We run outdoor substations, and every day someone walks each yard to read gauges, check switch positions, look for hot joints and listen for odd noises. I'd like a wheeled inspection robot to do those rounds by itself, with a zoom camera and a thermal camera on a head that turns and tilts. We'd build about 100 a year. Our own fitters will run and mend them, so a wheel, the battery or the camera head has to come off in the yard with hand tools.

The yards are gravel and concrete, in use all year, rain or frost. There are 20 degree ramps, 60 mm kerbs and up to 140 mm of standing water after a storm. Gates are 700 mm wide, and at the end of some paths it has to turn round inside a 1.2 m circle. Its shelter is 1.1 m long and 1.1 m high inside. The trench covers take 100 kg, so that's the limit for the whole robot. It should do 1 m/s on the level and last an eight-hour shift on one charge. The cameras need to sit at least 800 mm up to see over the barriers. They must look all the way round, and from 25 degrees below level to 80 above.

Two things are already fixed. Our navigation software is written for a 16-line lidar, 88 mm across and 100 mm high. Our docks charge 48 V batteries at 6 A through two sprung pads, each 20 mm square, one above the other at 206 and 261 mm from the ground. The robot may arrive 50 mm off to either side and 10 mm high or low. Last thing: anyone must be able to stop it with one hand, and to push a dead one out of the way even if its battery is flat.

# The design

**What the yard asks of each wheel**

I size at the full 100 kg: 981 N, or 245 N a wheel, on 300 mm tyres.
- Ramp: 981 N × sin 20° × 0.15 m / 4 = 12.6 Nm a wheel.
- Kerb: a front wheel that gets no push from behind needs 245 N × 120 mm = 29 Nm.
- Shift: 8 h at an average of 120 W is 960 Wh.
- Tipping: along a 20° ramp the centre of mass would have to be 235 mm / tan 20° = 646 mm up, or less in a hard stop downhill. The heavy things therefore go low; the actual height is to be worked out.

**1. Turning inside 1.2 m: four driven, steered wheels**

With front steering only, the robot turns about its rear axle. The nose is 735 mm from that axle, so it sweeps at least 1.47 m. Skid steering turns on the spot but drags every tyre sideways: 0.8 × 981 N × 0.235 m = 184 Nm, or about 28 Nm a wheel at each turn, over twice what the ramp takes. With every wheel steered to 43.6° the robot rolls round its own middle. Steering reaches ±100°, which would let it move sideways too, but that stays barred while its sides have no bumpers.

**2. A wheel drive that carries no road load**

A wheel on a gearbox shaft would put every side knock into the gears. Here the hub turns on two 6005 bearings on a hollow steel axle, and a 12 mm hexagon shaft inside brings only torque. With half the robot on one wheel and 0.8 of that sideways, the axle's 25/15 mm section sees 65 Nm / 1335 mm³ = 49 MPa.

A 150 W motor through a 50:1 planetary reducer gives 16 Nm rated and 36 Nm peak. At 3800 rpm the wheel makes 76 rpm, 1.2 m/s. The brake holds 0.6 × 50 = 30 Nm. Lip seal, O-rings and bonded washers close the drive, because 140 mm of water reaches the hub seal.

**3. Steering with the cable through the middle**

The steering axis passes through the tyre's contact patch, so driving does not twist it. Steering a standing wheel needs at most 0.8 × 245 N × 33 mm = 6.5 Nm, taking all grip at the tread's edge. The drive gives 15 Nm rated and 30 peak.

A motor on top of the spindle would block the wheel's cable, so it stands inboard and drives through 17, 20 and 34 teeth of module 1.5. At 30 Nm the tooth force is 1180 N, and the pinion's 14 mm of working face sees about 190 MPa in 42CrMo4. The cable winds in a three-turn coil and goes down the 16 mm bore.

**4. Keeping four wheels on the ground**

One wheel on a 60 mm kerb twists the robot by 30 mm between its diagonal pairs. Each corner therefore slides 10 mm down and 20 mm up on two 16 mm posts. Eight springs of 3.85 N/mm carry the 40 kg body and sink 13 mm.

Plain bushes could bind under the wheel's offset load, so the corners run on ball bushings 70 mm apart. At rest a bushing sees at most 245 × 139 / (2 × 70) = 243 N. I estimate 1150 N at a kerb, still to be tested, against 2400 N allowed.

**5. A battery that leaves from below**

A 48 V, 25 Ah lithium iron phosphate pack holds 1200 Wh. It hangs on a hatch in the floor of a tub, 165 mm up. With eight screws out and two catches turned it comes down to the ground by hand, and it draws out aft: the hatch is 160 mm wide and the motors stand 182 mm apart. It plugs itself in as the hatch is screwed up, so there are no leads to trap. With only the screws to hold it, the 10.5 kg pack could fall on a hand, so the catches reach under the hatch's two ends and carry 54 N each. The fitter loosens their screws, takes the weight with one hand and turns them aside with the other.

**6. A frame that stands without its covers**

A load-bearing folded body would have to stay shut. Two 6 mm plates joined by eight 25 mm square tubes carry the wheels, battery and head instead. The deck and panels are 1.5 mm sheet and come off with screws. The two chassis boards sit in a gasketed case that opens behind the left panel.

**7. Cameras at 915 mm, turning without end**

A fixed aluminium column carries the head. A cable loop would force the head to unwind partway through a sweep, so a slip ring carries supply, CAN and one Ethernet line for each camera. Each axis has a small stepper, a worm and a 60-tooth bronze wheel, giving 3 Nm. Half a kilogram of ice at the lens asks 0.5 × 9.81 × 0.067 = 0.33 Nm. The worm's 4° lead locks while friction stays above 0.07, so there is no brake.

**8. Stopping it, and pushing it when dead**

The stop button on the rear deck drops a relay that cuts all drives and closes the brakes. A foam bumper does the same and leads the nose sensors by 55 mm. Near anything the lidar or sonar sees the robot keeps to 0.4 m/s. Stopping at 2 m/s² then takes 0.4² / (2 × 2) = 40 mm, which leaves 15 mm for the bumper to switch and the brakes to close; to be tested. Under the tail, a run plug is changed for one that opens the brakes. With a flat battery it takes 48 V from outside, and the robot cannot start until the run plug is back.

**Making, at 100 robots a year**
- Plates, deck, panels, tub: laser-cut, folded where needed. One thickness per piece, flanges that stop short of cross bends.
- Axles, hubs, shafts, housings, hatch catches: turned or milled. The two bearing seats of an axle, hub or spindle are cut in one chucking, so that they line up.
- Wheels: sand-cast A356 with drafted spoke windows, turned on rim and hub. The solid tyre is vulcanised over a 12 × 2 mm rib.
- Pod covers: 400 a year, injection-moulded in ASA with 1.5° draft.
- Head shell, lidar hood and other small covers: printed in PA12, which needs no tool.
- Column and camera boxes: sawn from extrusions.
- Bought: motors, reducers, worm wheels, bearings, seals, dampers, sensors, battery, drivers, computer.

**Assembly and service**
1. Weld and coat the frame; bolt on column and lidar pillars.
2. Fit tray and units, then the tub.
3. Build each corner on the bench and slide it in low. Drop its posts through the top plate, run it through its travel, then tighten the posts.
4. Fit end panels, bumper and deck. Plug in the chassis leads through the open sides, then close them.
5. Plug in lidar and head, and lower them onto their slack leads.
6. Fit pods, wheels and battery, then the hatch's catches.

A wheel comes off with six M6 screws and leaves its hub sealed. The head comes off with two screws and four plugs.

**Check against the brief**
- Gate, 700 mm: met at 576 with wheels straight. With the wheels at 90° it is 794 wide, so it has to pass gates nose or tail first.
- Shelter: met as drawn. Length 947; height 967, about 1011 at the worst tilt. A tail bumper as deep as the nose's makes the length 2 × 500 = 1000 of 1100, to be checked once it is drawn.
- Turning circle: met as drawn, about 1.0 m. Wide bumpers with square ends would make it 2 × √(500² + 288²) = 1154 mm of 1200, so their corners are to be checked.
- Mass: met on estimate, 82.5 of 100 kg by a tally of the pieces; to be weighed.
- Speed: met, 1.2 m/s.
- Eight hours: met on capacity, 960 of 1200 Wh; the 120 W average is to be tested.
- Ramp: torque met, 12.6 of 16 Nm. It needs a grip of 0.36, so icy ramps are to be tested.
- Kerb: torque met, 29 of 36 Nm. With the other wheels pushing, it needs a grip of 0.5 at each, so wet kerbs are to be tested. One wheel alone on a kerb uses all the travel.
- Water: the hatch is 163 mm up; the drive seals are to be tested.
- Camera height and angles: met, 915 mm and −30 to +90°. The view all round is missed: looking aft and down, the antennas stand in the picture, so they must be shortened or moved.
- Gauges and hot joints: a 30x zoom camera and a 640 × 512 thermal imager are fitted; the distance at which they serve is to be tested.
- Lidar: size met, 88 × 100 mm. The 16-line unit stands over the nose, its window 588 to 655 mm up.
- Odd noises: a microphone sits in the nose panel; what it picks up over the robot's own noise is to be tested.
- Dock: contact size met, with 61 mm sideways and 15 mm in height. The contacts lie about 80 mm in under the tail, and 500 − 365 = 135 mm in with the tail bumper, so the pads' reach is to be tested. A robot switched off does not charge.
- All year: charging in frost is met by sums, for −20 °C. That the covers keep rain out, and the units under them stay cool in summer sun, isn't shown: it takes a spray test and a heat sum. The pack must not charge below 0 °C, so it has a 150 W heater that the dock feeds first. To reach 5 °C takes 10.5 kg × 1 kJ/kgK × 25 K = 263 kJ, about 40 minutes with what its 0.27 m² of surface loses, 54 W at the end. Holding that warmth and running the robot's units, 77 W at most, leaves 288 − 54 − 77 = 157 W to charge with: 960 Wh take 6.1 h of the 16 between shifts. Out in the frost the motors would charge the pack too, as they brake the robot down a ramp: 336 W at 1 m/s. Below 5 °C the controller therefore keeps to 0.2 m/s down ramps, 981 N × sin 20° × 0.2 m/s = 67 W, and slows at 0.5 m/s² at most, 100 kg × 0.5 × 1.2 = 60 W; harder stops are left to the brakes. Computer, radio, switch, lidar, cameras, contactor and open brakes draw 77 W and use that up; their draw is to be measured. A cold pack also gives less, so a whole shift in frost is to be tested.
- Hand tools: met with hexagon keys, for six screws at a wheel, two at the head, and eight and the catches at the battery.
- One-hand stop: met, by one push on a 36 mm button about 540 mm up.
- Pushing when flat: missed for a passer-by. It takes the release plug and 48 V from outside; the force to push it, and to turn its wheels straight first if it died in a turn, is to be tested. A switch at the tail must cut the drives and, while held, open the four 6 W brakes from its own reserve battery.

Weak spots, all still open:
- The bumper is 170 mm wide and only at the nose; sensors alone guard the wheels and tail. Bumpers in the same stop loop must span nose and tail at full width, at the cost in turning circle, length and dock reach given above, and sideways driving be barred. A turn on the spot swings the wheels out past the bumpers' ends, so it must be made at a crawl; whether that is enough is to be tested.
- The lidar hood's post hides about 37° to the rear. The buyer has yet to say whether the navigation software can work with that gap; if not, the lidar needs a place clear of both post and column, as the column behind the post hides 18° by itself.
- The steering has no brake. If a test shows that a wheel can be knocked round with the power cut, each gearmotor needs one.
- Inside the board case, several sets of matching plugs are told apart only by lead length and place, so fitters must check them before the lid goes on. Any that could upset the stop loop or a drive has coding pins, and goes into no socket but its own. The other sets must get such pins too.

**Not yet in the model that follows**
- These hold up release, for safety: wide bumpers at nose and tail.
- So do these, for the brief: the brake switch, and antennas clear of the cameras' view.
- Also to come: coding pins for the other sets of plugs in the board case.

design.py (build123d, millimetres) builds the pieces and their assembly, and ends with product, the parts list, where each made piece names the folder of its shop programs. Its other words: bodies: what moves as one, the first standing still; joins: how the copies of a body hold; joints: a tree, each at 0 in the pose drawn; after: joints that move first; holds_by: the pair that keeps a setting, or hand, or load; stops: copies that meet at the end of a range; couples: gears, screws, belts and cables; rolls: how it runs on the floor; springs: their two ends; cables: drawn only; order: each copy with the way it comes from, and how far; show: about six seconds of the product at work; comes_out: pulls right out; along: threaded on before the wire is fixed; yearly: how many are made in a year; spec: the ratings, loads, sizes and flows of such a product; drives: what moves each axis; tools: tool points with their payload. Part 1 of 5:

FILE: design.py
"""Outdoor substation inspection robot: four driven and steered wheels, a lidar and a pan-tilt camera head. The nose points to -x."""
from functools import cache
from math import acos, asin, atan, cos, degrees, hypot, pi, radians, sin, tan

from build123d import *


# ---------------------------------------------------------------- sizes
PITCH = {3: 0.5, 4: 0.7, 5: 0.8, 6: 1, 8: 1.25}
CLEAR = {3: 3.4, 4: 4.5, 5: 5.5, 6: 6.6, 8: 9}
CLINCH_HOLE = {3: 4.2, 4: 5.4}
PILOT = 2.2  # for 2.9 mm tapping screws in nylon
SMALL_SEAT, PIN_FIT = 0.008, 0.02  # interference of small inner rings and of dowels
N7 = 0.02  # interference of outer rings in their bores
SLIP, LEAD = 0.04, 0.5  # clearance of a spigot, lead-in chamfer
CORD, GLAND = 1.5, 1.15  # an O-ring's cord, and the depth that it is squeezed to
SEAL_T, SEAL_GAP = 1.5, 1  # a sponge seal, and the gap that it is squeezed to
PLUG_L = 40  # a sealed M12 plug
UP, DOWN, AFT, FORE, RIGHT, LEFT = (0, 0, 1), (0, 0, -1), (1, 0, 0), (-1, 0, 0), (0, 1, 0), (0, -1, 0)


def grid(xs, ys):
    return [(x, y) for x in xs for y in ys]


def both(*values):
    return [s * v for v in values for s in (-1, 1)]


def circle_of(d, count, start=0):
    return [(d / 2 * cos(radians(start + 360 * k / count)), d / 2 * sin(radians(start + 360 * k / count))) for k in range(count)]


def at_z(z, points):
    return [(x, y, z) for x, y in points]


def at_x(x, points):
    return [(x, y, z) for y, z in points]


# Running gear
WHEELBASE, TRACK, TYRE_D, TYRE_W, RIM_D, RIM_W = 470, 494, 300, 66, 256, 62
AXLE_Z, SPOKES, SPOKE_W, DISC_T, LUGS = TYRE_D / 2, 12, 11, 10, 36
TREAD_GROOVES = (-7, 0, 7)
RIB_W, RIB_H = 12, 2  # round the rim, under the tyre
STEER_RANGE, DROOP, BUMP = 100, 10, 20

# Wheel drive; z runs inboard from the middle of the tyre, x points up
HUB_D, HUB_OUT, HUB_FLANGE, HUB_IN = 88, -31, 15, 21
CAP_FACE, CAP_END, CAP_D, CAP_SOCKET = -35, -41, 58, (-37, -28)
WHEEL_BOLTS, CAP_SCREWS = circle_of(100, 6, 20), circle_of(74, 6)
WHEEL_BEARINGS, AXLE_SHOULDER, HEX, CAP_SEAL = (-19, 1), 13, 12, -23
AXLE_FLANGE, LEG_OUT, LEG_IN, LEG_W, DRIVE_D = 34, 40, 64, 76, 92
REDUCER_D, REDUCER_END, WHEEL_RATIO = 60, 80, 50
MOTOR_D, MOTOR_FLANGE, SHIELD_SEAL, MOTOR_END, SHIELD_END, COVER_END = 72, 70, 127, 129, 133, 156
ROTOR_BEARINGS, STATOR, BRAKE_END, ENCODER_END = (82, 125), (101, 119), 147, 151.5
INLET_AT, INLET_FLAT, INLET_H, LEG_PORT, LEAD_PORT = 94, 34.5, 12, 118, 24.5
DRIVE_BOLTS, REDUCER_SCREWS, SHIELD_SCREWS, BRAKE_SCREWS = circle_of(82, 4, 45), circle_of(50, 4), circle_of(66, 4, 45), circle_of(37, 2, 90)
LEG_COVER_SCREWS, LEG_SLOT = grid([100], both(33)), (30, 16)

# Steering; the origin is on the floor under the steering axis, +y points inboard
ARM_LOW, LEG_TOP, ARM_TOP, FLANGE_TOP = 309, 312, 328, 336
HOUSING_LOW, NOSE_TOP, GEAR_FLOOR, HOUSING_TOP, LID_TOP, HOUSING_W = 338, 350, 360, 389, 404, 94
STEER_BEARINGS, GEAR_Z, GEAR_W, GEARMOTOR_Z, SPINDLE_TOP = (345, 392), 361, 14, 395, 420
MODULE, GEAR_TEETH, IDLER_TEETH, PINION_TEETH, BACKLASH = 1.5, 34, 20, 17, 0.12
IDLER_Y = MODULE * (GEAR_TEETH + IDLER_TEETH) / 2
PINION_Y = IDLER_Y + MODULE * (IDLER_TEETH + PINION_TEETH) / 2
STOP_R, STOP_D, KEY_Z, READER_Y, PINION_W, PINION_SCREW_Z = 38, 10, 376, 31, 16, 382
NOSE_POSTS, LID_SCREWS, LID_DOWELS = grid(both(35), [-23]), grid(both(38), [88]), grid(both(38), [20])
SPINDLE_SCREWS, LEG_SCREWS = circle_of(44, 4, 45), grid(both(26), [(LEG_OUT + LEG_IN) / 2])
GEARMOTOR_SCREWS = [(x, y + PINION_Y) for x, y in circle_of(35, 4, 45)]
PINION_BEARING, SPINDLE_BORE, CABLE_WAY, ARM_COVER_SCREW, ARM_COVER_Z = GEAR_FLOOR - 7, 16, 17, -16, 289
SPIRAL_R, SPIRAL_TOP, SPIRAL_PITCH, SPIRAL_TURNS, CABLE_X, CLAMP_AT = 23, 464, 12, 3, 29, (19, 93)  # of the wheel's cable
POD_LOW, POD_STEP, POD_BAND, POD_W, POD_NOSE, POD_BACK, POD_INSET, POD_SCREW = 391, 426, 436, 104, -38, 107, 5, (8, 397)
POD_ROOF = ((-34, 473, 475), (36, 478, 501), (POD_BACK + 1, 485, 508))  # y, height of the shoulder, height of the crown
LID_W, WALL, POD_DRAFT = 98, 2.5, 1.5

# Suspension
CARRIER_LOW, GUIDE_Y, GUIDE_D, GUIDE_BOLT, GUIDE_WASHER = 327, 139, 16, 8, 4
GUIDES = grid(both(30), [GUIDE_Y])
FLOAT = 0.75  # each end of a post can shift so far on its plate until it is bolted down
HOLDER_T, HOLDER_BORE, HOLDER_SCREWS = 6, 16.02, grid(both(17), [0])
TUBE_D, TUBE_LOW, TUBE_TOP, TUBE_BORE, BUSH_D, BUSH_L, WIPER_T = 30, 323, 435, 23, 26, 36, 3  # linear ball bushings to ISO 10285, series 3
SPRING_D, SPRING_WIRE, SPRING_COILS, SPRING_FREE = 38, 3, 5, 83  # 3.85 N/mm: the 40 kg body sinks 13 mm into its eight springs, and stands as drawn
DAMPER_LOW, DAMPER_TOP = 339, 401

# Frame
PLATE, BASE_LOW, TOP_LOW, BASE_END, TONGUE_X, UPRIGHT, RAIL_X = 6, 303, 459, 366, -423, 25, 356
BASE_TOP, TOP_TOP, RAIL_TOP = BASE_LOW + PLATE, TOP_LOW + PLATE, 321
UPRIGHTS = grid(both(165, 305), both(104))
GUIDE_BOLTS = grid([c + x for c in both(WHEELBASE / 2) for x, _ in GUIDES], both(TRACK / 2 - GUIDE_Y))
DAMPER_BOLTS = grid(both(WHEELBASE / 2), both(TRACK / 2 - GUIDE_Y))
TUB_SCREWS, RAIL_SCREWS, TRAY_FEET = grid(both(120, 340), both(93.5)), both(55), grid(both(140), both(121))
LUG, LUG_L = 16, 34
LUGS_AT = [(-165, 334), (0, BASE_LOW - LUG / 2), (165, 334)]  # x, z

# Covers
SKIN, END_X, FOLD_Y, WING = 1.5, 415, 112, 25
DECK_Z, DECK_Y, DECK_FRONT, DECK_REAR = 539, 80, -115, 247
WALL_Y, CREASE_Z, CREASE_NOSE, LEDGE_Z = 137, 476, 443, 400
SKIRT_Y, SKIRT_TOP, SKIRT_LOW, APRON_LOW, APRON_X = 152, 387, 325, 287, (72, 104)
EAR_Y, EAR_TOP, EAR_X, PANEL_LOW, NOTCH_Y = 195, 379, 332, 300, (80, 90)
ARCH, ARCH_TOP = 54, 440  # the opening for a steering housing
FACET_SCREWS, EAR_SCREW = (-365, -85, 212, 372), (366, 163)
TAIL_Z = DECK_Z - (FOLD_Y - DECK_Y) * (DECK_Z - CREASE_Z) / (WALL_Y - DECK_Y)
NOSE_Z = TAIL_Z - (CREASE_Z - CREASE_NOSE)
SONAR_Z, SONAR_Y, SONAR_WING, SLEEVE_D, SLEEVE_L = 358, 67, 52, 29, 30
WINDOW_W, WINDOW_Z, WINDOW_H, WINDOW_T = 204, 428, 94, 10
WINDOW_SCREWS, THUMB_SCREWS, HINGES, HINGE_AXIS = grid(both(94), both(30)), grid(both(70), [-40]), both(60), (39.75, 14.75)
SWITCH_Y, SOCKET_Y, GAUGE_Y, PANEL_HOLE, SWITCH_DEEP = -22, -62, 42, 22.3, 64
WEEP_HOLES, WING_HOLE = ((0, 344), (0, 356)), (64, 332)  # in the tail's face: y, z; in a wing: along it, z
SPEAKER, MICROPHONE, SPEAKER_SCREWS = (30, 420), (-50, 420), both(31)
END_FLANGE, FLANGE_Y, SEAM_DROP, RELEASE_AT = 12, 102, 17, (387, -30)
SEAMS = ((7 - END_X, DECK_FRONT - 1), (DECK_FRONT + 1, DECK_REAR, END_X - 7))  # the corners of the two seals behind a side panel's top edge

# Tub and what it carries
TUB_T, TUB_X, TUB_Y, TUB_LOW, TUB_FLANGE = 2, 358, 84, 165, 99.5
BLOCK_T, CONTACT_W, CONTACT_H, CONTACT_T, CONTACT_Z = 6, 142, 50, 3, (206, 261)
BLOCK_SCREWS = [(0, 176), *grid(both(76.5), (176, 247, 293))]
STUDS = grid(both(45), CONTACT_Z)
LIVE_STUDS = STUDS[::3]
HANDLE_Y, HANDLE_Z, HANDLE_L, HANDLE_D, HANDLE_T, HANDLE_SCREWS = 145, 203, 152, 20, 10, (205, 280)
BATTERY, BATTERY_SCREWS, HATCH_SCREWS = (460, 124, 130), grid(both(200), both(50)), grid(both(70, 200), both(72))
CATCHES, CATCH_T = grid(both(252), [0]), 5.5  # they turn clear of the hatch's ends
CONNECTOR_X, CONNECTOR, CONNECTOR_DEEP, CONNECTOR_TOP = 168, (16, 50), 12, BASE_TOP + 6  # between battery and frame
CONNECTOR_TIP = TUB_LOW + BATTERY[2] - CONNECTOR_DEEP
CONNECTOR_SCREWS, POLES, POLE_D, POLE_L = grid([CONNECTOR_X], both(34)), grid([CONNECTOR_X], both(17)), 6, 10

# Bumper and pit sensors
BUMPER_T, BUMPER_X, BUMPER_TIP, BUMPER_Z, BUMPER_H, BUMPER_W = 3, -430, -500, 321, 32, 170
BUMPER_SCREWS, EDGE_SCREWS, EDGE_PORT = grid([-414], (-32, 0, 32)), grid(both(32), [BUMPER_Z + 2]), (-395, 58)
PIT_FOLD, PIT_DIP, PIT_SPLAY, PIT_Y = -403, 34, 17, 84  # each sensor looks at its tyre's track, 560 ahead of the tyre

# Electronics
TRAY_Z, TRAY_T, SPACER, BOARD_T = 324, 4, 6, 1.6
TRAY_TOP = TRAY_Z + TRAY_T
SOCKET_Z = TRAY_TOP + SPACER + BOARD_T + 6
CASE, CASE_TOP, CASE_RIM, CASE_SCREWS = (-137, 137, -116, -20), 377, 3, [(-144, -68), (144, -68), (0, -123), (0, -13)]
CASE_LID_SCREWS, ENTRY_X, ENTRY_Z, COMB_T = grid(both(144), (-104, -32)), 127, 369, 8
FOAM_T, GASKET_GAP = 3, 2
DRIVERS, DRIVER_FEET = [(x, y) for y in (70, 110) for x in both(68)], grid(both(54), [0])
CONTROLLER_AT, CONTROLLER, POWER_AT, POWER = (-82, -68), (100, 70), (52, -68), (160, 85)
CONVERTER_AT, CONVERTER_FEET, CONTACTOR_AT, CONTACTOR_FEET = (-70, 22), grid(both(54), [0]), (78, 28), grid(both(27), [0])
COMPUTER_AT, COMPUTER, COMPUTER_FEET = (165, 0), (124, 110, 48), grid(both(68), both(42))
SWITCH_AT, SWITCH, SWITCH_FEET = (-102, -32), (100, 60, 26), grid(both(56), [0])
RADIO_AT, RADIO, RADIO_FEET, IMU_AT, IMU_FEET = (-105, 32), (82, 60, 26), grid(both(47), [0]), (-200, 48), grid(both(22), [0])
COMPUTER_PORTS, SWITCH_PORTS, RADIO_PORTS, RADIO_JACKS = 7, 6, 4, 2  # one port of each is its supply; the radio's first two are coaxial
SMA_D, SMA_PITCH, SMA_JACK, SMA_GRIP, SMA_PLUG_L = 6.35, 25.4 / 36, 9, 4.5, 22  # SMA, 1/4-36 UNS
HEAD_BOARD_AT, HEAD_BOARD = (62, -15), (60, 42)
SENSOR_PLUGS, CAN_PLUGS = grid(range(-35, 18, 13), (20, 28)), grid(range(-37, 24, 12), [-28])
DRIVER_PLUGS, ENABLE_PLUGS = grid(range(-10, 45, 18), [-30]), grid(range(-65, -28, 12), [-36])
CONTROLLER_PLUGS = {"supply": (-43, -12), "inertial": (-43, 4), "computer": (36, -28), "lamp": (43, -8), "sense": (43, 12)}
POWER_PLUGS = {"battery": (74, -2), "dock": (74, 24), "contactor": (36, 18), "converter": (64, -33), "stop": (-44, 30), "edge": (-31, 30), "gauge": (-22, 30), "sense": (-64, 30),
               "coil": (-74, -26), "release": (-61, -26), "24 V": (-48, -26), "head": (-35, -26)}
HEAD_PLUGS = {"slip ring": (-14, 17.5), "pan motor": (1, 17.5), "tilt motor": (14, 17.5), "pan encoder": (-16, -16.8), "tilt encoder": (-4, -16.8), "cameras": (12.5, -17)}


def board_holes(size, at=(0, 0)):
    return [(at[0] + x, at[1] + y) for x, y in grid(both(size[0] / 2 - 4) + [0] * (size[0] > 120), both(size[1] / 2 - 4))]


def moved(points, at):
    return [(x + at[0], y + at[1]) for x, y in points]


def lanes(leads):
    """Where each lead crosses the case's wall: as near its socket as 2 mm of foam between neighbours allows."""
    order, places = sorted(leads, key=lambda name: (leads[name][1][0], -leads[name][1][1])), {name: x for name, (_, (x, _)) in leads.items()}
    for names, way in ((order, 1), (order[::-1], -1)):
        edge = -ENTRY_X
        for name in names:
            places[name] = way * max(way * places[name], edge + 2 + leads[name][0] / 2)
            edge = way * places[name] + leads[name][0] / 2
    return places


# The leads that leave the board case: diameter and socket
CASE_LEADS = {name: (d, moved([at], board)[0]) for board, leads in (
    (CONTROLLER_AT, [*[(f"sensor {k}", 3, at) for k, at in enumerate(SENSOR_PLUGS)], *[(f"CAN {k}", 3, at) for k, at in enumerate(CAN_PLUGS)],
                     *[(name, d, CONTROLLER_PLUGS[name]) for name, d in (("supply", 4), ("inertial", 3), ("computer", 4), ("lamp", 4))]]),
    (POWER_AT, [*[(f"driver {k}", 5, at) for k, at in enumerate(DRIVER_PLUGS)], *[(f"enable {k}", 3, at) for k, at in enumerate(ENABLE_PLUGS)],
                *[(f"contactor {k}", 6, at) for k, at in enumerate(moved(grid(both(3.6), [0]), POWER_PLUGS["contactor"]))],
                *[(f"dock {k}", 4, at) for k, at in enumerate(moved(grid([0], both(2.5)), POWER_PLUGS["dock"]))],
                *[(name, d, POWER_PLUGS[name]) for name, d in (("battery", 8), ("converter", 5), ("stop", 4), ("edge", 3), ("gauge", 3), ("coil", 3), ("release", 3), ("24 V", 3), ("head", 4))]]))
    for name, d, at in leads}
LANES = lanes(CASE_LEADS)


# On the deck
LIDAR_X, LIDAR_D, LIDAR_Z, LIDAR_H = -297, 88, 565, 100
PEDESTAL_X, PEDESTAL_W, PEDESTAL_TOP = (-354, -228), 94, 557
HOOD_X, HOOD_W, HOOD_CAP, DUCT_END, DUCT_TOP, DUCT_PORT = (-243, -221), 36, 668, -172, 592, -194
PILLARS, LIDAR_SCREWS = grid((-343, -242), both(36)), moved(circle_of(50, 3), (LIDAR_X, 0))
HOOD_SCREWS, PEDESTAL_SCREWS = grid([-236], both(13)), grid([-291], both(40))
ANTENNA_X, ANTENNA_Y, ANTENNA_SEAT, ANTENNA_TOP, ANTENNA_FEET = 308, 53, 548, 806, both(15)
ANTENNAS = grid([ANTENNA_X], both(ANTENNA_Y))
PUCK_X, PUCK_D, PUCK_SEAT, PUCK_FEET, BUTTON_X, BUTTON_Y = 353, 88, 547, both(38), 386, 72
SEAT_T, DOUBLER_T, DECK_PORT, LIDAR_SOCKET = 5, 3, 18, 12

# Column and head; the origin is on the floor under the pan axis
COLUMN_X, COLUMN, COLUMN_R, COLUMN_WALL, COLUMN_TOP, SEAM_X = 32, 90, 15, 3, 800, -8
COLUMN_BOLTS, COLUMN_SCREW_Z, CLIP_Z = grid(both(33), both(33)), 770, 672
FOOT, CAP_TOP, PAN_LOW, PAN_TOP = 125, 824, 826, 842
COLLAR = ((790, 58), (794, 61), (808, 61), (PAN_LOW - 0.3, 53))  # z, half width
CAP_BOSS, CAP_DOWELS, SPIGOT_LOW, SLIP_RING_LOW = 72, grid([0], both(28)), COLUMN_SCREW_Z - 10, CAP_TOP - 38
SOCKET_PLATE_Z, SOCKET_PLATE_SCREWS, HEAD_SOCKETS = SPIGOT_LOW - 4, grid(both(38), [0]), circle_of(36, 4, 45)  # supply, CAN and an Ethernet line for each camera
HEAD_BOLTS, PAN_SCREWS, SLIP_RING_SCREWS = grid(both(20), both(20)), circle_of(33, 4), circle_of(35, 2)
SHELL = ((848, -36, 98, 46, 33), (872, -44, 105, 53, 41), (938, -48, 119, 57, 46), (965, -36, 102, 47, 36))  # z, front, rear, half widths in the middle and at the rear
SHELL_SEAM, SHELL_LINE, ROOF_SEAT, SHELL_TAPER, TILT_Z = 924, 933, 943, 70, 915
TYPE_PLATE, PLATE_RIVETS = (46, 18), both(19)
ROOF_SCREWS, SHELL_SCREWS = [*grid([-39], both(45)), *grid([108], both(36))], [(-24, -28), (-24, 28), (70, 18)]
BOSS_LOW, HEAD_LOW, HEAD_TOP, PAN_BEARINGS = 843, 861, 869, (847, 861)
CHEEK_IN, CHEEK_OUT, CHEEK_SCREWS = 38, 46, both(20)
WORM_MODULE, WORM_TEETH, WORM_D, WORM_HELIX, WORM_L, WORM_RISE, WORM_PLAY = 0.7, 60, 10, 4, 18, 18, 0.03
WORM_LEAD = pi * WORM_MODULE / cos(radians(WORM_HELIX))
WORM_Y = (WORM_TEETH * WORM_LEAD / pi + WORM_D) / 2
POST_X, STEPPER_X, READER_X, BRACKET_SCREWS = (17, 23), (44, 48), -25, grid(both(10), [WORM_Y])
STEPPER_SCREWS = moved(grid(both(13), both(13)), (WORM_Y, 0))  # NEMA 14
HUB_FACE, BOX_Y, BOX_W, BOX_H, BOX_L, BOX_R, BOX_CAP, BOX_SPIGOT, BOX_BEVEL = 58, 62, 82, 90, 120, 8, 7, 10, 3
LENS_Y, SET_SCREW_Y, SHIELD_GAP, SHELF_Z = 42, 52, 4, -28
HUB_SEAT_D, HUB_SEAT_Y, BOSS_D, BOSS_SEAL = 44, 52, 42, 852
V_RING_H, V_RING_BODY, V_RING_FITTED = 5, 5.5, 7  # V-40A, for shafts of 38 to 43
TILT_RANGE, TILT_STOP_R, TILT_STOP_Y, TILT_PIN = (-30, 90), 22, -33, 5
TILT_DOG = -sum(TILT_RANGE) / 2  # the shaft's pin leans so far from upright
TILT_STOP = radians(TILT_RANGE[1] + TILT_DOG + 2) + asin(TILT_PIN / TILT_STOP_R)  # it meets a cheek's pin 2 degrees beyond the range
TILT_STOPS = grid(both(TILT_STOP_R * sin(TILT_STOP)), [TILT_STOP_R * cos(TILT_STOP)])
BOX_FRONT, FRONT_PORT, BLADE, WIPE = -BOX_L / 2 - BOX_CAP, (69, 32), (16, 64), 90  # the port takes the lamp in the left box and the wiper in the right
BOX_SCREWS, TILT_HUB_SCREWS = grid(both(55), [LENS_Y]), circle_of(43, 4, 45)
SLED_SCREWS, CAMERA_SCREWS = grid([LENS_Y - 29, LENS_Y + 29], [0]), grid((-25, 5), [LENS_Y])


# ---------------------------------------------------------------- sketches and features
def section(*corners):
    """Half section for a revolve about z: (radius, z) or (radius, z, chamfer)."""
    points = []
    for k, (r, z, *edge) in enumerate(corners):
        here = Vector(r, z)
        beside = [Vector(*corners[j % len(corners)][:2]) for j in (k - 1, k + 1)]
        points += [here + (p - here).normalized() * edge[0] for p in beside] if edge else [here]
    return Face(Wire.make_polygon([(p.X, 0, p.Y) for p in points]))


def seal_groove(r, root, z, width):
    """The corners of an O-ring's groove in a spigot."""
    return [(r, z - width / 2), (root, z - width / 2), (root, z + width / 2), (r, z + width / 2)]


def outline(plane, *corners):
    """Closed outline on a plane: (u, v) or (u, v, radius)."""
    with BuildSketch() as sketch:
        with BuildLine():
            Polyline(*[c[:2] for c in corners], close=True)
        make_face()
        for u, v, *radius in corners:
            if radius:
                fillet(sketch.vertices().sort_by_distance((u, v, 0))[0], radius[0])
    face = sketch.sketch.face()
    return plane * (face if face.normal_at().Z > 0 else -face)


def pad(plane, u0, u1, v0, v1, radius=0):
    return outline(plane, *[(u, v, radius) if radius else (u, v) for u, v in ((u0, v0), (u1, v0), (u1, v1), (u0, v1))])


def disc(plane, d, at=(0, 0)):
    return plane * Pos(*at) * Face(Wire.make_circle(d / 2))


def oblong(plane, length, width):
    with BuildSketch() as sketch:
        SlotOverall(length, width)
    return plane * sketch.sketch.face()


def mirrored(half):
    """The corners of an outline that is symmetric about v, from those of its right half."""
    return [*half, *[(-u, *rest) for u, *rest in reversed(half)]]


def flanked(half):
    """The corners of an outline that is symmetric about u, from those of its upper half."""
    return [*half, *[(u, -v, *rest) for u, v, *rest in reversed(half)]]


def level(z):
    return Plane.XY.offset(z)


def aim(points, way):
    """A place at each point whose -z points along the way: where a screw or a drill goes in."""
    return [Plane(p, z_dir=-Vector(way)).location for p in points]


def drill(points, way, d, depth, lead=0, tip=False):
    """Holes from these points; lead: a 90 degree countersink that deep; tip: the drill's point stays."""
    mouth = [(d / 2 + lead, 0), (d / 2, -lead)] if lead else [(d / 2, 0)]
    hole = Solid.revolve(section((0, 0), *mouth, (d / 2, -depth), (0, -depth - 0.3 * d * tip)), 360, Axis.Z)
    add([place * hole for place in aim(points, way)], mode=Mode.SUBTRACT)


def tap(points, way, size, depth):
    """Blind threads: the core hole goes three pitches deeper."""
    drill(points, way, size, depth)
    drill(points, way, round(size - PITCH[size] + 0.01, 1), depth + 3 * PITCH[size], tip=True)


def slot(plane, length, width, depth):
    """A keyway with round ends, sunk from the plane."""
    extrude(oblong(plane, length, width), -depth, mode=Mode.SUBTRACT)


def hexagon(plane, flats):
    return outline(plane, *circle_of(flats / cos(radians(30)), 6))


def teeth(plane, module, count, backlash, helix=0, shift=0):
    """Involute teeth, 20 degrees, with one tooth on +x; shift moves the profile outward, and the tips by a third as much."""
    radius = module * count / 2 / cos(radians(helix))
    base, root, tip = radius * cos(radians(20)), radius - 1.25 * module + shift, radius + module + shift / 3
    involute = lambda r: tan(acos(min(base / r, 1))) - acos(min(base / r, 1))
    half = lambda r: pi / 2 / count + (shift * tan(radians(20)) - backlash / 2) / radius + involute(radius) - involute(r)
    start = max(base, root + 0.45 * module)
    flank = [(r, half(r)) for r in (start, (start + tip) / 2, tip)]
    foot, edges = (root, min(half(start) + 0.22 * module / root, 0.92 * pi / count)), []
    for k in range(count):
        turn = 2 * pi * k / count
        at = lambda r, a, side=1: Vector(r * cos(turn + side * a), r * sin(turn + side * a))
        for side in (-1, 1):
            edges += [Edge.make_line(at(*foot, side), at(*flank[0], side)), Edge.make_three_point_arc(*[at(*p, side) for p in flank])]
        edges += [Edge.make_three_point_arc(at(*flank[2], -1), at(tip, 0), at(*flank[2])), Edge.make_line(at(*foot), at(root, 2 * pi / count - foot[1]))]
    face = Face(Wire(edges))
    return plane * (face if face.normal_at().Z > 0 else -face)


def folded(t, outward, first, *flanges, radius=None):
    """Sheet of thickness t behind flat panels, each given by its corners on the face that shows.
    A flange is (number of the panel it is bent from, corners); its first two corners lie on that panel's edge."""
    r, panels, bends = radius or t, [[Vector(p) for p in first]], []
    spin = lambda ring: sum((a.cross(b) for a, b in zip(ring, ring[1:] + ring[:1])), Vector()).normalized()
    normals = [spin(panels[0]) * (1 if spin(panels[0]).dot(Vector(outward)) > 0 else -1)]
    for parent, corners in flanges:
        ring, own, n = panels[parent], [Vector(p) for p in corners], normals[parent]
        middle, along = (own[0] + own[1]) / 2, (own[1] - own[0]).normalized()
        k = min(range(len(ring)), key=lambda i: Edge.make_line(ring[i], ring[(i + 1) % len(ring)]).distance_to(middle))
        out = (ring[(k + 1) % len(ring)] - ring[k]).cross(spin(ring)).normalized()
        on = spin(own).cross(along)
        angle, inward = acos(out.dot(on)), on.dot(n) < 0
        axis = out.cross(on).normalized()
        panels.append(own)
        normals.append(n.rotate(Axis((0, 0, 0), axis), degrees(angle)))
        bends.append((parent, k, len(panels) - 1, out, on, axis, angle, inward, middle))
    drawn = [list(ring) for ring in panels]
    for parent, k, child, out, on, axis, angle, inward, middle in bends:  # each panel ends where its bend begins
        for panel, edge, way in ((parent, k, -out), (child, 0, on)):
            for corner, other in ((edge, edge - 1), (edge + 1, edge + 2)):
                count = len(drawn[panel])
                side = drawn[panel][other % count] - drawn[panel][corner % count]
                panels[panel][corner % count] += side * ((r + t * inward) * tan(angle / 2) / side.dot(way))
    solids = [Solid.extrude(Face(Wire.make_polygon(ring)), n * -t) for ring, n in zip(panels, normals)]
    for parent, k, child, out, on, axis, angle, inward, middle in bends:
        ring, n = panels[parent], normals[parent]
        spans = [sorted((p - middle).dot(axis) for p in pair) for pair in ((ring[k], ring[(k + 1) % len(ring)]), panels[child][:2])]
        start = middle - out * ((r + t * inward) * tan(angle / 2))
        a, b = start + axis * max(s[0] for s in spans), start + axis * min(s[1] for s in spans)
        centre = start + n * (-(r + t) if inward else r)
        solids.append(Solid.revolve(Face(Wire.make_polygon([a, b, b - n * t, a - n * t])), degrees(angle), Axis(centre, axis)))
    return solids[0].fuse(*solids[1:], tol=1e-4).clean()


@cache
def ring(bore, d, z0, z1, edge=0):
    with BuildPart() as part:
        revolve(section((bore / 2, z0), *[(d / 2, z, edge) if edge else (d / 2, z) for z in (z0, z1)], (bore / 2, z1)), Axis.Z)
    return part.part


# ---------------------------------------------------------------- wheel and hub
def spoke_window(z, grow):
    half = radians(180 / SPOKES)
    corners = [(r, side * (r * tan(half) - (SPOKE_W / 2 - grow) / cos(half)), 3 + grow) for r, side in ((58 - grow, -1), (112 + grow, -1), (112 + grow, 1), (58 - grow, 1))]
    return outline(level(z), *corners)


def tyre_seat():
    """The rim's outside from its edge to its middle, where a rib keys the tyre against side loads."""
    r, w = RIM_D / 2, RIM_W / 2
    return [(r - 1, w), (r, w - 1), (r, RIB_W / 2 + RIB_H), (r + RIB_H, RIB_W / 2)]


def wheel_body(stock=0):
    """Rim, disc and spokes with their draft; stock lies on the faces that are turned."""
    edge, lean, boss = RIM_W / 2 + stock, stock * 0.4, DISC_T / 2 + stock
    hub = [(HUB_D / 2 - stock - lean, 0), (HUB_D / 2 - stock, boss), (56, boss), (57, DISC_T / 2)] if stock else [(HUB_D / 2, DISC_T / 2, LEAD)]
    upper = [*hub, (115.5, DISC_T / 2), (117, 9), (121.5, 13), (123.5, edge), *([(RIM_D / 2 + stock, edge)] if stock else tyre_seat())]
    lower = [(r, -z, *rest) for r, z, *rest in reversed(upper) if z]
    with BuildPart() as part:
        revolve(section(*upper, *[(RIM_D / 2 + stock + 2 * lean, 0)] * bool(stock), *lower), Axis.Z)
        window = Solid.make_loft([spoke_window(z, abs(z) * 0.08).outer_wire() for z in (-DISC_T, 0, DISC_T)], ruled=True)
        with PolarLocations(0, SPOKES):
            add(window, mode=Mode.SUBTRACT)
    return part.part


@cache
def make_wheel():
    with BuildPart() as part:
        add(wheel_body())
        drill(at_z(DISC_T / 2, WHEEL_BOLTS), DOWN, CLEAR[6], DISC_T)
    return part.part


def tyre_body(grooves=TREAD_GROOVES):
    r, w = TYRE_D / 2, TYRE_W / 2
    tread = [p for z in grooves for p in ((r, z - 1.5), (r - 3, z - 1), (r - 3, z + 1), (r, z + 1.5))]
    with BuildPart() as part:
        revolve(section(*tyre_seat(), *[(seat, -z) for seat, z in reversed(tyre_seat())], (133, -w), (143, -w), (147.5, -w + 3), (149.3, -w + 9), (r, -14), *tread,
                        (r, 14), (149.3, w - 9), (147.5, w - 3), (143, w), (133, w)), Axis.Z)
        for side in (-1, 1):  # shoulder notches, staggered from side to side
            mouth, end = pad(level(side * (w + 1)), r - 6, r + 3, -5, 5), pad(level(side * 16), r - 4, r + 3, -3, 3)
            notch = Solid.make_loft([mouth.outer_wire(), end.outer_wire()], ruled=True)
            with PolarLocations(0, LUGS, side * 90 / LUGS):
                add(notch, mode=Mode.SUBTRACT)
    return part.part


@cache
def make_tyre():
    """Vulcanised onto the wheel's blasted and primed rim."""
    with BuildPart() as part:
        add(tyre_body())
    return part.part


@cache
def make_hub():
    seat, drum = (47 - N7) / 2, (HUB_D - SLIP) / 2  # two 6005 bearings and a 30 x 42 x 7 seal
    with BuildPart() as part:
        revolve(section((seat, HUB_OUT, LEAD), (drum, HUB_OUT, 1), (drum, DISC_T / 2), (57, DISC_T / 2, LEAD), (57, HUB_FLANGE, LEAD), (27, HUB_FLANGE),
                        (27, HUB_IN, LEAD), (21, HUB_IN, LEAD), (21, AXLE_SHOULDER), (seat, AXLE_SHOULDER)), Axis.Z)
        drill(at_z(HUB_FLANGE, WHEEL_BOLTS), DOWN, 6, HUB_FLANGE - DISC_T / 2)
        tap(at_z(HUB_OUT, CAP_SCREWS), UP, 4, 10)
        drill(at_z(HUB_OUT, circle_of(68, 6, 30)), UP, 15, 34, tip=True)  # lightening holes under the cap
    return part.part


@cache
def make_hub_cap():
    spigot, end, (floor, mouth) = (47 - N7 - SLIP) / 2, WHEEL_BEARINGS[0] - 0.1, CAP_SOCKET
    groove, rim = seal_groove(spigot, 23.5 - GLAND, CAP_SEAL, 2), HUB_D / 2 - 0.5  # the wheel's bore passes over the coated rim
    with BuildPart() as part:
        revolve(section((0, CAP_END), (CAP_D / 2, CAP_END, 2), (CAP_D / 2, CAP_FACE), (rim, CAP_FACE, 1), (rim, HUB_OUT), (spigot, HUB_OUT), *groove,
                        (spigot, end, LEAD), (20.5, end), (20.5, mouth), (HEX / 2, mouth), (HEX / 2, CAP_END + 2), (0, CAP_END + 2)), Axis.Z)
        extrude(hexagon(level(mouth), HEX + 0.05), floor - mouth, mode=Mode.SUBTRACT)  # takes the half shaft's torque
        drill(at_z(CAP_FACE, CAP_SCREWS), UP, CLEAR[4], HUB_OUT - CAP_FACE)
    return part.part


@cache
def make_hub_spacer():
    with BuildPart() as part:
        revolve(section((20.5, 0), (23.45, 0, 0.3), (23.45, 8, 0.3), (20.5, 8)), Axis.Z)
    return part.part


@cache
def make_axle_spacer():  # the nut tightens on it, not on the balls
    with BuildPart() as part:
        revolve(section((12.55, 0), (15.5, 0, 0.3), (15.5, 8, 0.3), (12.55, 8)), Axis.Z)
    return part.part


@cache
def make_half_shaft():
    with BuildPart() as part:
        extrude(hexagon(level(-36.5), HEX), 94)
    return part.part


@cache
def make_axle():
    seat, nut = 12.5, WHEEL_BEARINGS[0]  # 25 h6: the hub draws off by hand
    with BuildPart() as part:
        revolve(section((7.5, -27), (12.5, -27, 1), (12.5, nut - 2), (11.3, nut - 2), (11.3, nut + 1), (seat, nut + 1, LEAD), (seat, AXLE_SHOULDER), (15, AXLE_SHOULDER, LEAD),
                        (15, HUB_IN + 1), (20, HUB_IN + 6), (20, AXLE_FLANGE), (DRIVE_D / 2, AXLE_FLANGE, LEAD), (DRIVE_D / 2, LEG_OUT, LEAD),
                        (16, LEG_OUT, LEAD), (16, LEG_OUT - 2.5), (7.5, LEG_OUT - 2.5)), Axis.Z)
        drill(at_z(LEG_OUT, DRIVE_BOLTS), DOWN, 5, LEG_OUT - AXLE_FLANGE)
        drill(at_z(LEG_OUT, REDUCER_SCREWS), DOWN, CLEAR[5], LEG_OUT - AXLE_FLANGE)
    return part.part


# ---------------------------------------------------------------- leg and wheel motor
@cache
def make_leg():
    top, half = LEG_TOP - AXLE_Z, CABLE_WAY / 2
    with BuildPart() as part:
        with BuildSketch(level(LEG_OUT)):
            Circle(DRIVE_D / 2)
            Rectangle(top, LEG_W, align=(Align.MIN, Align.CENTER))
            fillet(vertices().filter_by(lambda v: 1 < v.X < DRIVE_D / 2 - 1), 30)
        extrude(amount=LEG_IN - LEG_OUT)
        drill([(0, 0, LEG_IN)], DOWN, REDUCER_D, LEG_IN - LEG_OUT)
        for z, way in ((LEG_IN, DOWN), (LEG_OUT, UP)):  # seats of two O-rings
            drill([(0, 0, z)], way, REDUCER_D + 5, GLAND)
        drill(at_z(LEG_IN, DRIVE_BOLTS), DOWN, CLEAR[5], LEG_IN - LEG_OUT)
        extrude(pad(level(LEG_IN), 53, 133, -28, 28, 9), -19, mode=Mode.SUBTRACT)  # pocket and cable way
        extrude(pad(level(LEG_IN), 120, top, -half, half), -14, mode=Mode.SUBTRACT)
        extrude(pad(level(LEG_IN), top - 16, top + 9, -half, half, 5.4), LEG_OUT - LEG_IN, mode=Mode.SUBTRACT)
        tap(at_z(LEG_IN, LEG_COVER_SCREWS), DOWN, 3, 8)
        tap([(ARM_COVER_Z - AXLE_Z, 0, LEG_OUT)], UP, 3, 5.5)
        tap(at_x(top, LEG_SCREWS), FORE, 8, 20)
    return part.part


@cache
def make_leg_cover():
    with BuildPart() as part:
        extrude(pad(level(LEG_IN), 48, LEG_TOP - AXLE_Z - 0.5, -LEG_W / 2, LEG_W / 2, 3), SKIN)
        drill(at_z(LEG_IN, LEG_COVER_SCREWS), UP, CLEAR[3], SKIN)
        slot(Plane((LEG_PORT, 0, LEG_IN + SKIN)), *LEG_SLOT, SKIN)  # the motor's plug passes
    return part.part


@cache
def make_leg_grommet():
    (length, width), middle = LEG_SLOT, Plane((LEG_PORT, 0, LEG_IN + SKIN / 2))
    with BuildPart() as part:
        extrude(oblong(middle, length + 3, width + 3), SKIN / 2 + 1, both=True)
        extrude(oblong(middle, length + 4, width + 4) - oblong(middle, length, width), SKIN / 2, both=True, mode=Mode.SUBTRACT)
        extrude(oblong(middle, length - 4, width - 4), SKIN / 2 + 1, both=True, mode=Mode.SUBTRACT)
    return part.part


@cache
def make_motor_housing():
    bore, seat, cup = REDUCER_D / 2, ROTOR_BEARINGS[0], 8.01  # 16 G7: only the inner ring is pressed
    with BuildPart() as part:
        revolve(section((bore, LEG_IN, LEAD), (DRIVE_D / 2, LEG_IN, LEAD), (DRIVE_D / 2, MOTOR_FLANGE, LEAD), (MOTOR_D / 2, MOTOR_FLANGE), (MOTOR_D / 2, MOTOR_END, LEAD),
                        (bore, MOTOR_END, LEAD), (bore, STATOR[0]), (bore - 1, STATOR[0]), (bore - 1, seat + 5), (cup, seat + 5, 0.3), (cup, seat), (6.5, seat),
                        (6.5, REDUCER_END + 0.5), (bore, REDUCER_END + 0.5)), Axis.Z)
        extrude(pad(Plane.YZ.offset(INLET_FLAT), -20, 20, INLET_AT - 10, INLET_AT + 10), 5, mode=Mode.SUBTRACT)
        drill([(INLET_FLAT, 0, INLET_AT)], FORE, 12, 8)  # M12 x 1.5 for the socket
        drill(at_z(LEG_IN, DRIVE_BOLTS), UP, CLEAR[5], MOTOR_FLANGE - LEG_IN)
        tap(at_z(MOTOR_END, SHIELD_SCREWS), DOWN, 3, 9)
    return part.part


@cache
def make_end_shield():
    spigot, seat, cup = (REDUCER_D - SLIP) / 2, ROTOR_BEARINGS[1], 8.01  # this bearing floats against a wave washer
    with BuildPart() as part:
        revolve(section((cup, seat, 0.3), (spigot, seat, LEAD), *seal_groove(spigot, 29.25, SHIELD_SEAL, 1.4), (spigot, MOTOR_END), (MOTOR_D / 2, MOTOR_END), (MOTOR_D / 2, SHIELD_END),
                        (6.5, SHIELD_END), (6.5, seat + 5.5), (cup, seat + 5.5)), Axis.Z)
        drill(at_z(SHIELD_END, SHIELD_SCREWS), DOWN, CLEAR[3], SHIELD_END - MOTOR_END)
        drill(at_z(SHIELD_END, BRAKE_SCREWS), DOWN, 3, SHIELD_END - seat)
        drill([(LEAD_PORT, 0, SHIELD_END)], DOWN, 4.5, SHIELD_END - seat)  # leads of brake and encoder
    return part.part


@cache
def make_motor_cover():
    with BuildPart() as part:
        revolve(section((29.8, SHIELD_END), (MOTOR_D / 2, SHIELD_END), (MOTOR_D / 2, SHIELD_END + 3, LEAD), (29.5, SHIELD_END + 3), (29.5, COVER_END, 1.5), (0, COVER_END),
                        (0, COVER_END - 2), (27, COVER_END - 2), (27, SHIELD_END + GLAND), (29.8, SHIELD_END + GLAND)), Axis.Z)
        drill(at_z(SHIELD_END, SHIELD_SCREWS), UP, CLEAR[3], 3)
    return part.part


ROTOR_FLATS = ((66, 79), (SHIELD_END + 1, ENCODER_END - 1))


@cache
def make_rotor_shaft():
    r, start, end, (front, rear) = 4 + SMALL_SEAT / 2, ROTOR_FLATS[0][0], ROTOR_FLATS[1][1], ROTOR_BEARINGS
    with BuildPart() as part:
        revolve(section((0, start), (r, start, LEAD), (r, front + 5), (5.2, front + 5), (5.2, 97), (8.5, 97), (8.5, 100), (6.98, 100), (6.98, 120, LEAD), (5.2, 120),
                        (5.2, rear), (r, rear), (r, end, LEAD), (0, end)), Axis.Z)
        for z0, z1 in ROTOR_FLATS:
            extrude(pad(Plane.YZ.offset(3), -5, 5, z0, z1), 2, mode=Mode.SUBTRACT)
    return part.part


def d_bore(z):
    return disc(level(z), 8 + SLIP) - pad(level(z), 3.02, 5, -5, 5)


@cache
def make_reducer():
    with BuildPart() as part:
        revolve(section((13, LEG_OUT - 2), (15.99, LEG_OUT - 2, 0.3), (15.99, LEG_OUT), (29.98, LEG_OUT, LEAD), (29.98, REDUCER_END, LEAD), (8, REDUCER_END), (8, 60), (13, 60)), Axis.Z)
        drill(at_z(LEG_OUT, REDUCER_SCREWS), UP, 5, 9)
    return part.part


@cache
def make_reducer_carrier():
    with BuildPart() as part:
        extrude(disc(level(LEG_OUT - 2), 25.9), 21.9)
        extrude(hexagon(level(LEG_OUT - 2), HEX + 0.05), 20, mode=Mode.SUBTRACT)
    return part.part


@cache
def make_driven_ring(d, z0, z1, deep):
    """A bought part that the flat of the rotor shaft drives: the sun gear, the brake disc, the encoder's magnet."""
    with BuildPart() as part:
        extrude(disc(level(z0), d), z1 - z0)
        extrude(d_bore(z1), -deep, mode=Mode.SUBTRACT)
    return part.part


@cache
def make_stator():
    """Its flying leads are drawn out through the socket's hole as it goes in; their crimped contacts snap into the socket from outside."""
    (z0, z1), r = STATOR, REDUCER_D / 2 - 0.02
    with BuildPart() as part:
        revolve(section((17.5, z0), (19, z0), (19, z0 - 5, 1.5), (26, z0 - 5, 1.5), (26, z0), (r, z0), (r, z1), (26, z1), (26, z1 + 5, 1.5), (19, z1 + 5, 1.5), (19, z1), (17.5, z1)), Axis.Z)
        extrude(pad(level(z0), 26.5, 31, -2.5, 2.5), z1 - z0, mode=Mode.SUBTRACT)  # groove for the leads
    return part.part


@cache
def make_brake():
    with BuildPart() as part:
        revolve(section((6, SHIELD_END), (22, SHIELD_END), (22, BRAKE_END), (6, BRAKE_END), (6, 138.1), (15, 138.1), (15, 134.9), (6, 134.9)), Axis.Z)
        drill(at_z(SHIELD_END, BRAKE_SCREWS), UP, CLEAR[3], BRAKE_END - SHIELD_END)
    return part.part


@cache
def make_motor_encoder():
    with BuildPart() as part:
        extrude(disc(level(BRAKE_END), 44), ENCODER_END - BRAKE_END)
        drill([(0, 0, BRAKE_END)], UP, 14, 3.8)
        drill(at_z(BRAKE_END, BRAKE_SCREWS), UP, CLEAR[3], ENCODER_END - BRAKE_END)
    return part.part


# ---------------------------------------------------------------- steering and suspension
@cache
def make_leg_arm():
    half = CABLE_WAY / 2
    with BuildPart() as part:
        extrude(outline(level(ARM_LOW), *mirrored([(30, -30, 29), (30, 8, 30), (LEG_W / 2, 32, 30), (LEG_W / 2, LEG_IN + SKIN)])), ARM_TOP - ARM_LOW)
        extrude(pad(level(ARM_LOW), -50, 50, LEG_OUT, 80), LEG_TOP - ARM_LOW, mode=Mode.SUBTRACT)  # rebate that locates the leg
        extrude(pad(level(ARM_LOW), -half, half, -half, 62, half - 0.1), 12, mode=Mode.SUBTRACT)  # cable way
        drill([(0, 0, ARM_TOP)], DOWN, 20, 3.5, lead=LEAD)
        drill([(0, 0, ARM_TOP)], DOWN, SPINDLE_BORE, ARM_TOP - ARM_LOW)
        tap([(0, ARM_COVER_SCREW, ARM_LOW)], UP, 3, 7)
        drill([(0, STOP_R, ARM_TOP)], DOWN, STOP_D - PIN_FIT, 10)
        drill(at_z(ARM_LOW, SPINDLE_SCREWS), UP, CLEAR[6], ARM_TOP - ARM_LOW)
        drill(at_z(ARM_LOW, SPINDLE_SCREWS), UP, 11, 8)
        drill(at_z(ARM_TOP, LEG_SCREWS), DOWN, CLEAR[8], ARM_TOP - LEG_TOP)
        drill(at_z(ARM_TOP, LEG_SCREWS), DOWN, 14.5, 9)
    return part.part


@cache
def make_arm_cover():
    """Shuts the cable way against what the tread throws up."""
    y, z, tail, hem = LEG_OUT - SKIN, ARM_LOW - SKIN, ARM_COVER_SCREW - 6, ARM_COVER_Z - 6
    with BuildPart() as part:
        add(folded(SKIN, DOWN, [(-10, tail, z), (10, tail, z), (10, y, z), (-10, y, z)], (0, [(-10, y, z), (10, y, z), (10, y, hem), (-10, y, hem)])))
        drill([(0, ARM_COVER_SCREW, z)], UP, CLEAR[3], SKIN)
        drill([(0, y, ARM_COVER_Z)], RIGHT, CLEAR[3], SKIN)
    return part.part

@cache
def make_steering_spindle():
    seat, low, bore = 12.5, STEER_BEARINGS[0], SPINDLE_BORE / 2  # 25 h6: the nut clamps both inner rings; the motor's plug passes the bore
    with BuildPart() as part:
        revolve(section((bore, ARM_TOP - 3, LEAD), (10 - SLIP / 2, ARM_TOP - 3, LEAD), (10 - SLIP / 2, ARM_TOP), (28, ARM_TOP), (28, FLANGE_TOP, LEAD), (15, FLANGE_TOP), (15, low, LEAD), (seat, low),
                        (seat, LID_TOP - 1, LEAD), (11.3, LID_TOP - 1), (11.3, LID_TOP + 2), (12.5, LID_TOP + 2), (12.5, 412, 1), (10 - SLIP / 2, 412), (10 - SLIP / 2, SPINDLE_TOP, LEAD), (bore, SPINDLE_TOP, LEAD)), Axis.Z)
        drill(at_z(ARM_TOP, SPINDLE_SCREWS), UP, 6, FLANGE_TOP - ARM_TOP)
        slot(Plane((0, 13, KEY_Z), x_dir=UP, z_dir=RIGHT), 20, 5, 3.5)
    return part.part


def keyway(z, width, to):
    return pad(level(z), 0, to, -width / 2, width / 2)


@cache
def make_steering_gear():
    low, high = STEER_BEARINGS[0] + 12, STEER_BEARINGS[1]
    with BuildPart() as part:
        extrude(teeth(level(GEAR_Z), MODULE, GEAR_TEETH, BACKLASH), GEAR_W)
        extrude(disc(level(low), 32), GEAR_Z - low)
        extrude(disc(level(GEAR_Z), 36), high - GEAR_Z - 4)
        extrude(disc(level(high - 4), 32), 4)
        drill([(0, 0, low)], UP, 25.03, high - low, lead=LEAD)
        extrude(keyway(low, 5, 14.6), high - low, mode=Mode.SUBTRACT)
    return part.part


@cache
def make_idler():
    with BuildPart() as part:
        extrude(teeth(level(GEAR_Z), MODULE, IDLER_TEETH, BACKLASH), GEAR_W)
        extrude(disc(level(GEAR_FLOOR + 0.1), 19), HOUSING_TOP - GEAR_FLOOR - 0.2)
        drill([(0, 0, HOUSING_TOP - 0.1)], DOWN, 14, HOUSING_TOP - GEAR_FLOOR, lead=LEAD)
    return part.part


@cache
def make_pinion():
    top, journal = PINION_SCREW_Z + 5, 8.49  # 17 g6: a 6903 under the teeth takes the side load off the gearmotor
    with BuildPart() as part:
        revolve(section((0, PINION_BEARING), (journal, PINION_BEARING, LEAD), (journal, GEAR_FLOOR), (10, GEAR_FLOOR), (10, top), (0, top)), Axis.Z)
        extrude(teeth(level(GEAR_Z), MODULE, PINION_TEETH, BACKLASH), PINION_W)
        drill([(0, 0, top)], DOWN, 10, top - PINION_BEARING, lead=LEAD)
        extrude(keyway(PINION_BEARING, 3, 6.4), top - PINION_BEARING, mode=Mode.SUBTRACT)
        drill([(-10, 0, PINION_SCREW_Z)], AFT, 4, 6)
    return part.part


def gear_case(z, grow=0):
    """The room for the three gears, with corners that an end mill leaves. It is packed with grease."""
    with BuildSketch() as sketch:
        for y, r in ((0, 28), (IDLER_Y, 19), (PINION_Y, 22)):
            with Locations((0, y)):
                Circle(r + grow)
        fillet(sketch.vertices().filter_by(lambda v: 5 < v.Y < PINION_Y - 5 and abs(v.Y - IDLER_Y) > 1), 7 - grow)
    return level(z) * sketch.sketch


@cache
def make_gear_case_seal():
    path = gear_case(HOUSING_TOP - GLAND / 2, 2.5).face().outer_wire()
    with BuildPart() as part:
        sweep(disc(Plane(path @ 0, z_dir=path % 0), CORD), path)
    return part.part


@cache
def make_steering_housing():
    w, back, bearing = HOUSING_W / 2, GUIDE_Y + 19, STEER_BEARINGS[0] + 12
    with BuildPart() as part:
        extrude(pad(level(HOUSING_LOW), -w, w, -33, back, 9), NOSE_TOP - HOUSING_LOW)
        extrude(outline(level(NOSE_TOP), *mirrored([(33, -33, 32.5), (33, 10, 8.5), (w, 10, 4), (w, back, 9)])), HOUSING_TOP - NOSE_TOP)
        extrude(pad(level(CARRIER_LOW), -w, w, GUIDE_Y - 19, back, 9), HOUSING_LOW - CARRIER_LOW)
        extrude(gear_case(HOUSING_TOP), GEAR_FLOOR - HOUSING_TOP, mode=Mode.SUBTRACT)
        extrude(gear_case(HOUSING_TOP, 3.5) - gear_case(HOUSING_TOP, 1.5), -GLAND, mode=Mode.SUBTRACT)  # groove of the lid's seal
        for u0, u1, v0, v1 in ((-43, -26, 40, 79), (26, 43, 40, 79), (-43, 43, 97, 116)):  # lightening pockets, open downward so that they hold no rain
            extrude(pad(level(HOUSING_LOW), u0, u1, v0, v1, 6.5), 45, mode=Mode.SUBTRACT)
        drill([(0, PINION_Y, GEAR_FLOOR)], DOWN, 30 - N7 / 2, GEAR_FLOOR - PINION_BEARING, lead=LEAD)  # 6903 bearing
        drill([(0, PINION_Y, GEAR_FLOOR)], DOWN, 26, GEAR_FLOOR - PINION_BEARING + 1)
        drill([(0, 0, HOUSING_LOW)], UP, 47 - N7, bearing - HOUSING_LOW, lead=LEAD)  # 6005 bearing and 30 x 47 x 7 seal
        drill([(0, 0, HOUSING_LOW)], UP, 42, GEAR_FLOOR - HOUSING_LOW)
        drill([(0, IDLER_Y, GEAR_FLOOR)], DOWN, 10 - PIN_FIT, 12)
        with BuildSketch(level(HOUSING_LOW)):  # the stop pin's track
            SlotArc(Edge.make_circle(STOP_R, start_angle=88 - STEER_RANGE, end_angle=92 + STEER_RANGE), STOP_D + 1)
        extrude(amount=6, mode=Mode.SUBTRACT)
        drill(at_z(CARRIER_LOW, GUIDES), UP, TUBE_D, HOUSING_TOP - CARRIER_LOW, lead=LEAD)  # the guide tubes are set in retaining compound
        drill([(0, GUIDE_Y, HOUSING_TOP)], DOWN, 16.5, HOUSING_TOP - DAMPER_LOW)
        drill([(0, GUIDE_Y, CARRIER_LOW)], UP, CLEAR[5], DAMPER_LOW - CARRIER_LOW)
        drill([(0, GUIDE_Y, CARRIER_LOW)], UP, 10, 6)
        drill(at_z(NOSE_TOP, NOSE_POSTS), DOWN, 5, NOSE_TOP - HOUSING_LOW)
        tap(at_z(HOUSING_TOP, LID_SCREWS), DOWN, 5, 12)
        drill(at_z(HOUSING_TOP, LID_DOWELS), DOWN, 4 - PIN_FIT, 10, tip=True)
    return part.part


@cache
def make_steering_lid():
    w, t = LID_W / 2, LID_TOP - HOUSING_TOP
    with BuildPart() as part:
        extrude(outline(level(HOUSING_TOP), *mirrored([(19, -34.5, 30), (w, -24, 3), (w, 102, 4)])), t)
        drill([(0, 0, LID_TOP)], DOWN, 47.02, 13, lead=LEAD)  # 47 G7: this 6005 floats on a wave washer
        drill([(0, 0, LID_TOP)], DOWN, 42, t)
        extrude(pad(level(LID_TOP), -44, 44, 46.75, 115, 6.5), GEARMOTOR_Z - LID_TOP, mode=Mode.SUBTRACT)
        drill([(0, PINION_Y, GEARMOTOR_Z)], DOWN, 25, t, lead=0.3)
        drill([(0, IDLER_Y, LID_TOP)], DOWN, 10.03, t)
        drill(at_z(HOUSING_TOP, GEARMOTOR_SCREWS), UP, CLEAR[4], t)
        drill(at_z(HOUSING_TOP, NOSE_POSTS + LID_SCREWS), UP, CLEAR[5], t)
        drill(at_z(HOUSING_TOP, LID_DOWELS), UP, 4.03, t)
        tap([(0, READER_Y, LID_TOP)], DOWN, 3, 7)
        drill(at_z(GEARMOTOR_Z, grid(both(CLAMP_AT[0]), CLAMP_AT[1:])), DOWN, 4, GEARMOTOR_Z - HOUSING_TOP)
        for side in (-1, 1):
            tap([(side * w, *POD_SCREW)], (-side, 0, 0), 4, 9)
    return part.part


@cache
def make_nose_post():
    with BuildPart() as part:
        revolve(section((2.75, 0), (5, 0, 0.3), (5, HOUSING_TOP - NOSE_TOP, 0.3), (2.75, HOUSING_TOP - NOSE_TOP)), Axis.Z)
    return part.part


def pod_plan(z, step, wall):
    """A pod seen from above: a blunt, faceted nose and straight sides, which lean in by the draft."""
    inset = wall + (z - POD_LOW) * tan(radians(POD_DRAFT))
    w, nose = POD_W / 2 - step - inset, POD_NOSE + step + inset
    return outline(level(z), *mirrored([(20, nose, 40), (w, nose + 11 - (step + inset) * 0.3, 4 - wall), (w, POD_BACK - inset, 3.5 - wall)]))


@cache
def pod_body(wall=0):
    """A pod's outside, or with a wall the room inside it."""
    w = POD_W / 2 - POD_INSET - 1
    bands = [(POD_LOW - wall, 0), (POD_STEP - wall / 4, 0), (POD_BAND - wall / 4, POD_INSET), (520, POD_INSET)]
    rows = ((POD_NOSE - 1, *POD_ROOF[0][1:]), *POD_ROOF)
    roofs = [outline(Plane.XZ.offset(-y), *mirrored([(70, 380), (70, shoulder - 1.5 * wall), (w - wall / 2, shoulder - 1.2 * wall), (29 - wall / 2, crown - 1.1 * wall)])) for y, shoulder, crown in rows]
    with BuildPart() as part:
        loft([pod_plan(z, step, wall) for z, step in bands], ruled=True)
        loft(roofs, ruled=True, mode=Mode.INTERSECT)
    return part.part


@cache
def pod_room():
    """What the mould's core leaves free."""
    with BuildPart() as part:
        add(pod_body(WALL))
        extrude(outline(Plane.XZ.offset(-POD_BACK - 1), *mirrored([(43, POD_LOW - WALL), (41, POD_LOW + 27, 3)])), 7)  # cables leave here
        for side, y in grid((-1, 1), (30, 70)):  # ribs that stand on the lid
            rib = [pad(level(z), *sorted((side * x, side * POD_W / 2)), y - t / 2, y + t / 2) for z, x, t in ((LID_TOP, 45, 1.3), (POD_BAND, 44, 1.9))]
            loft(rib, ruled=True, mode=Mode.SUBTRACT)
    return part.part


@cache
def make_pod_cover():
    with BuildPart() as part:
        add(pod_body())
        add(pod_room(), mode=Mode.SUBTRACT)
        for side in (-1, 1):
            drill([(side * POD_W / 2, *POD_SCREW)], (-side, 0, 0), CLEAR[4], 4)
    return part.part


@cache
def make_cable_clamp():
    reach = CABLE_X - CLAMP_AT[0]
    with BuildPart() as part:
        extrude(pad(Plane.XY, -5, reach, -5, 5, 1), 1)
        extrude(disc(Plane.XZ, 8, (reach, 4.1)), 5, both=True)
        extrude(disc(Plane.XZ, 6, (reach, 4.1)), 5, both=True, mode=Mode.SUBTRACT)
        drill([(0, 0, 0)], UP, CLEAR[4], 1)
    return part.part


@cache
def make_guide_post():  # hardened and ground shafting, 16 h6
    """Drops through the top plate and its two bushings, which set its line. Foot and holder are bolted down after the corner has been run through its travel."""
    length = TOP_TOP + HOLDER_T + 1 - BASE_TOP
    with BuildPart() as part:
        revolve(section((0, 0), (GUIDE_D / 2, 0, LEAD), (GUIDE_D / 2, length, LEAD), (0, length)), Axis.Z)
        tap([(0, 0, 0)], UP, GUIDE_BOLT, 14)
    return part.part


@cache
def make_post_holder():
    """Steadies a post's upper end wherever the bushings have put it, at any height of the welded frame."""
    reach = HOLDER_SCREWS[1][0] + 8
    with BuildPart() as part:
        extrude(pad(Plane.XY, -reach, reach, -13, 13, 9), HOLDER_T)
        drill([(0, 0, 0)], UP, HOLDER_BORE, HOLDER_T, lead=LEAD)
        drill(at_z(0, HOLDER_SCREWS), UP, 6 + 2 * FLOAT, HOLDER_T)
    return part.part


@cache
def make_guide_tube():
    """Holds two ball bushings 70 apart, each between a shoulder and a pressed wiper. The wheel's leverage puts 120 N on each at rest and 1150 N at a kerb;
    they roll, so 13 N move the corner, most of it the wipers' drag."""
    r, seat, deep = (TUBE_D - SLIP) / 2, BUSH_D / 2, BUSH_L + WIPER_T
    with BuildPart() as part:
        revolve(section((TUBE_BORE / 2, TUBE_LOW + deep), (seat, TUBE_LOW + deep), (seat, TUBE_LOW, 0.3), (17, TUBE_LOW, LEAD), (17, CARRIER_LOW), (r, CARRIER_LOW), (r, TUBE_TOP, LEAD),
                        (seat, TUBE_TOP, 0.3), (seat, TUBE_TOP - deep), (TUBE_BORE / 2, TUBE_TOP - deep)), Axis.Z)
    return part.part
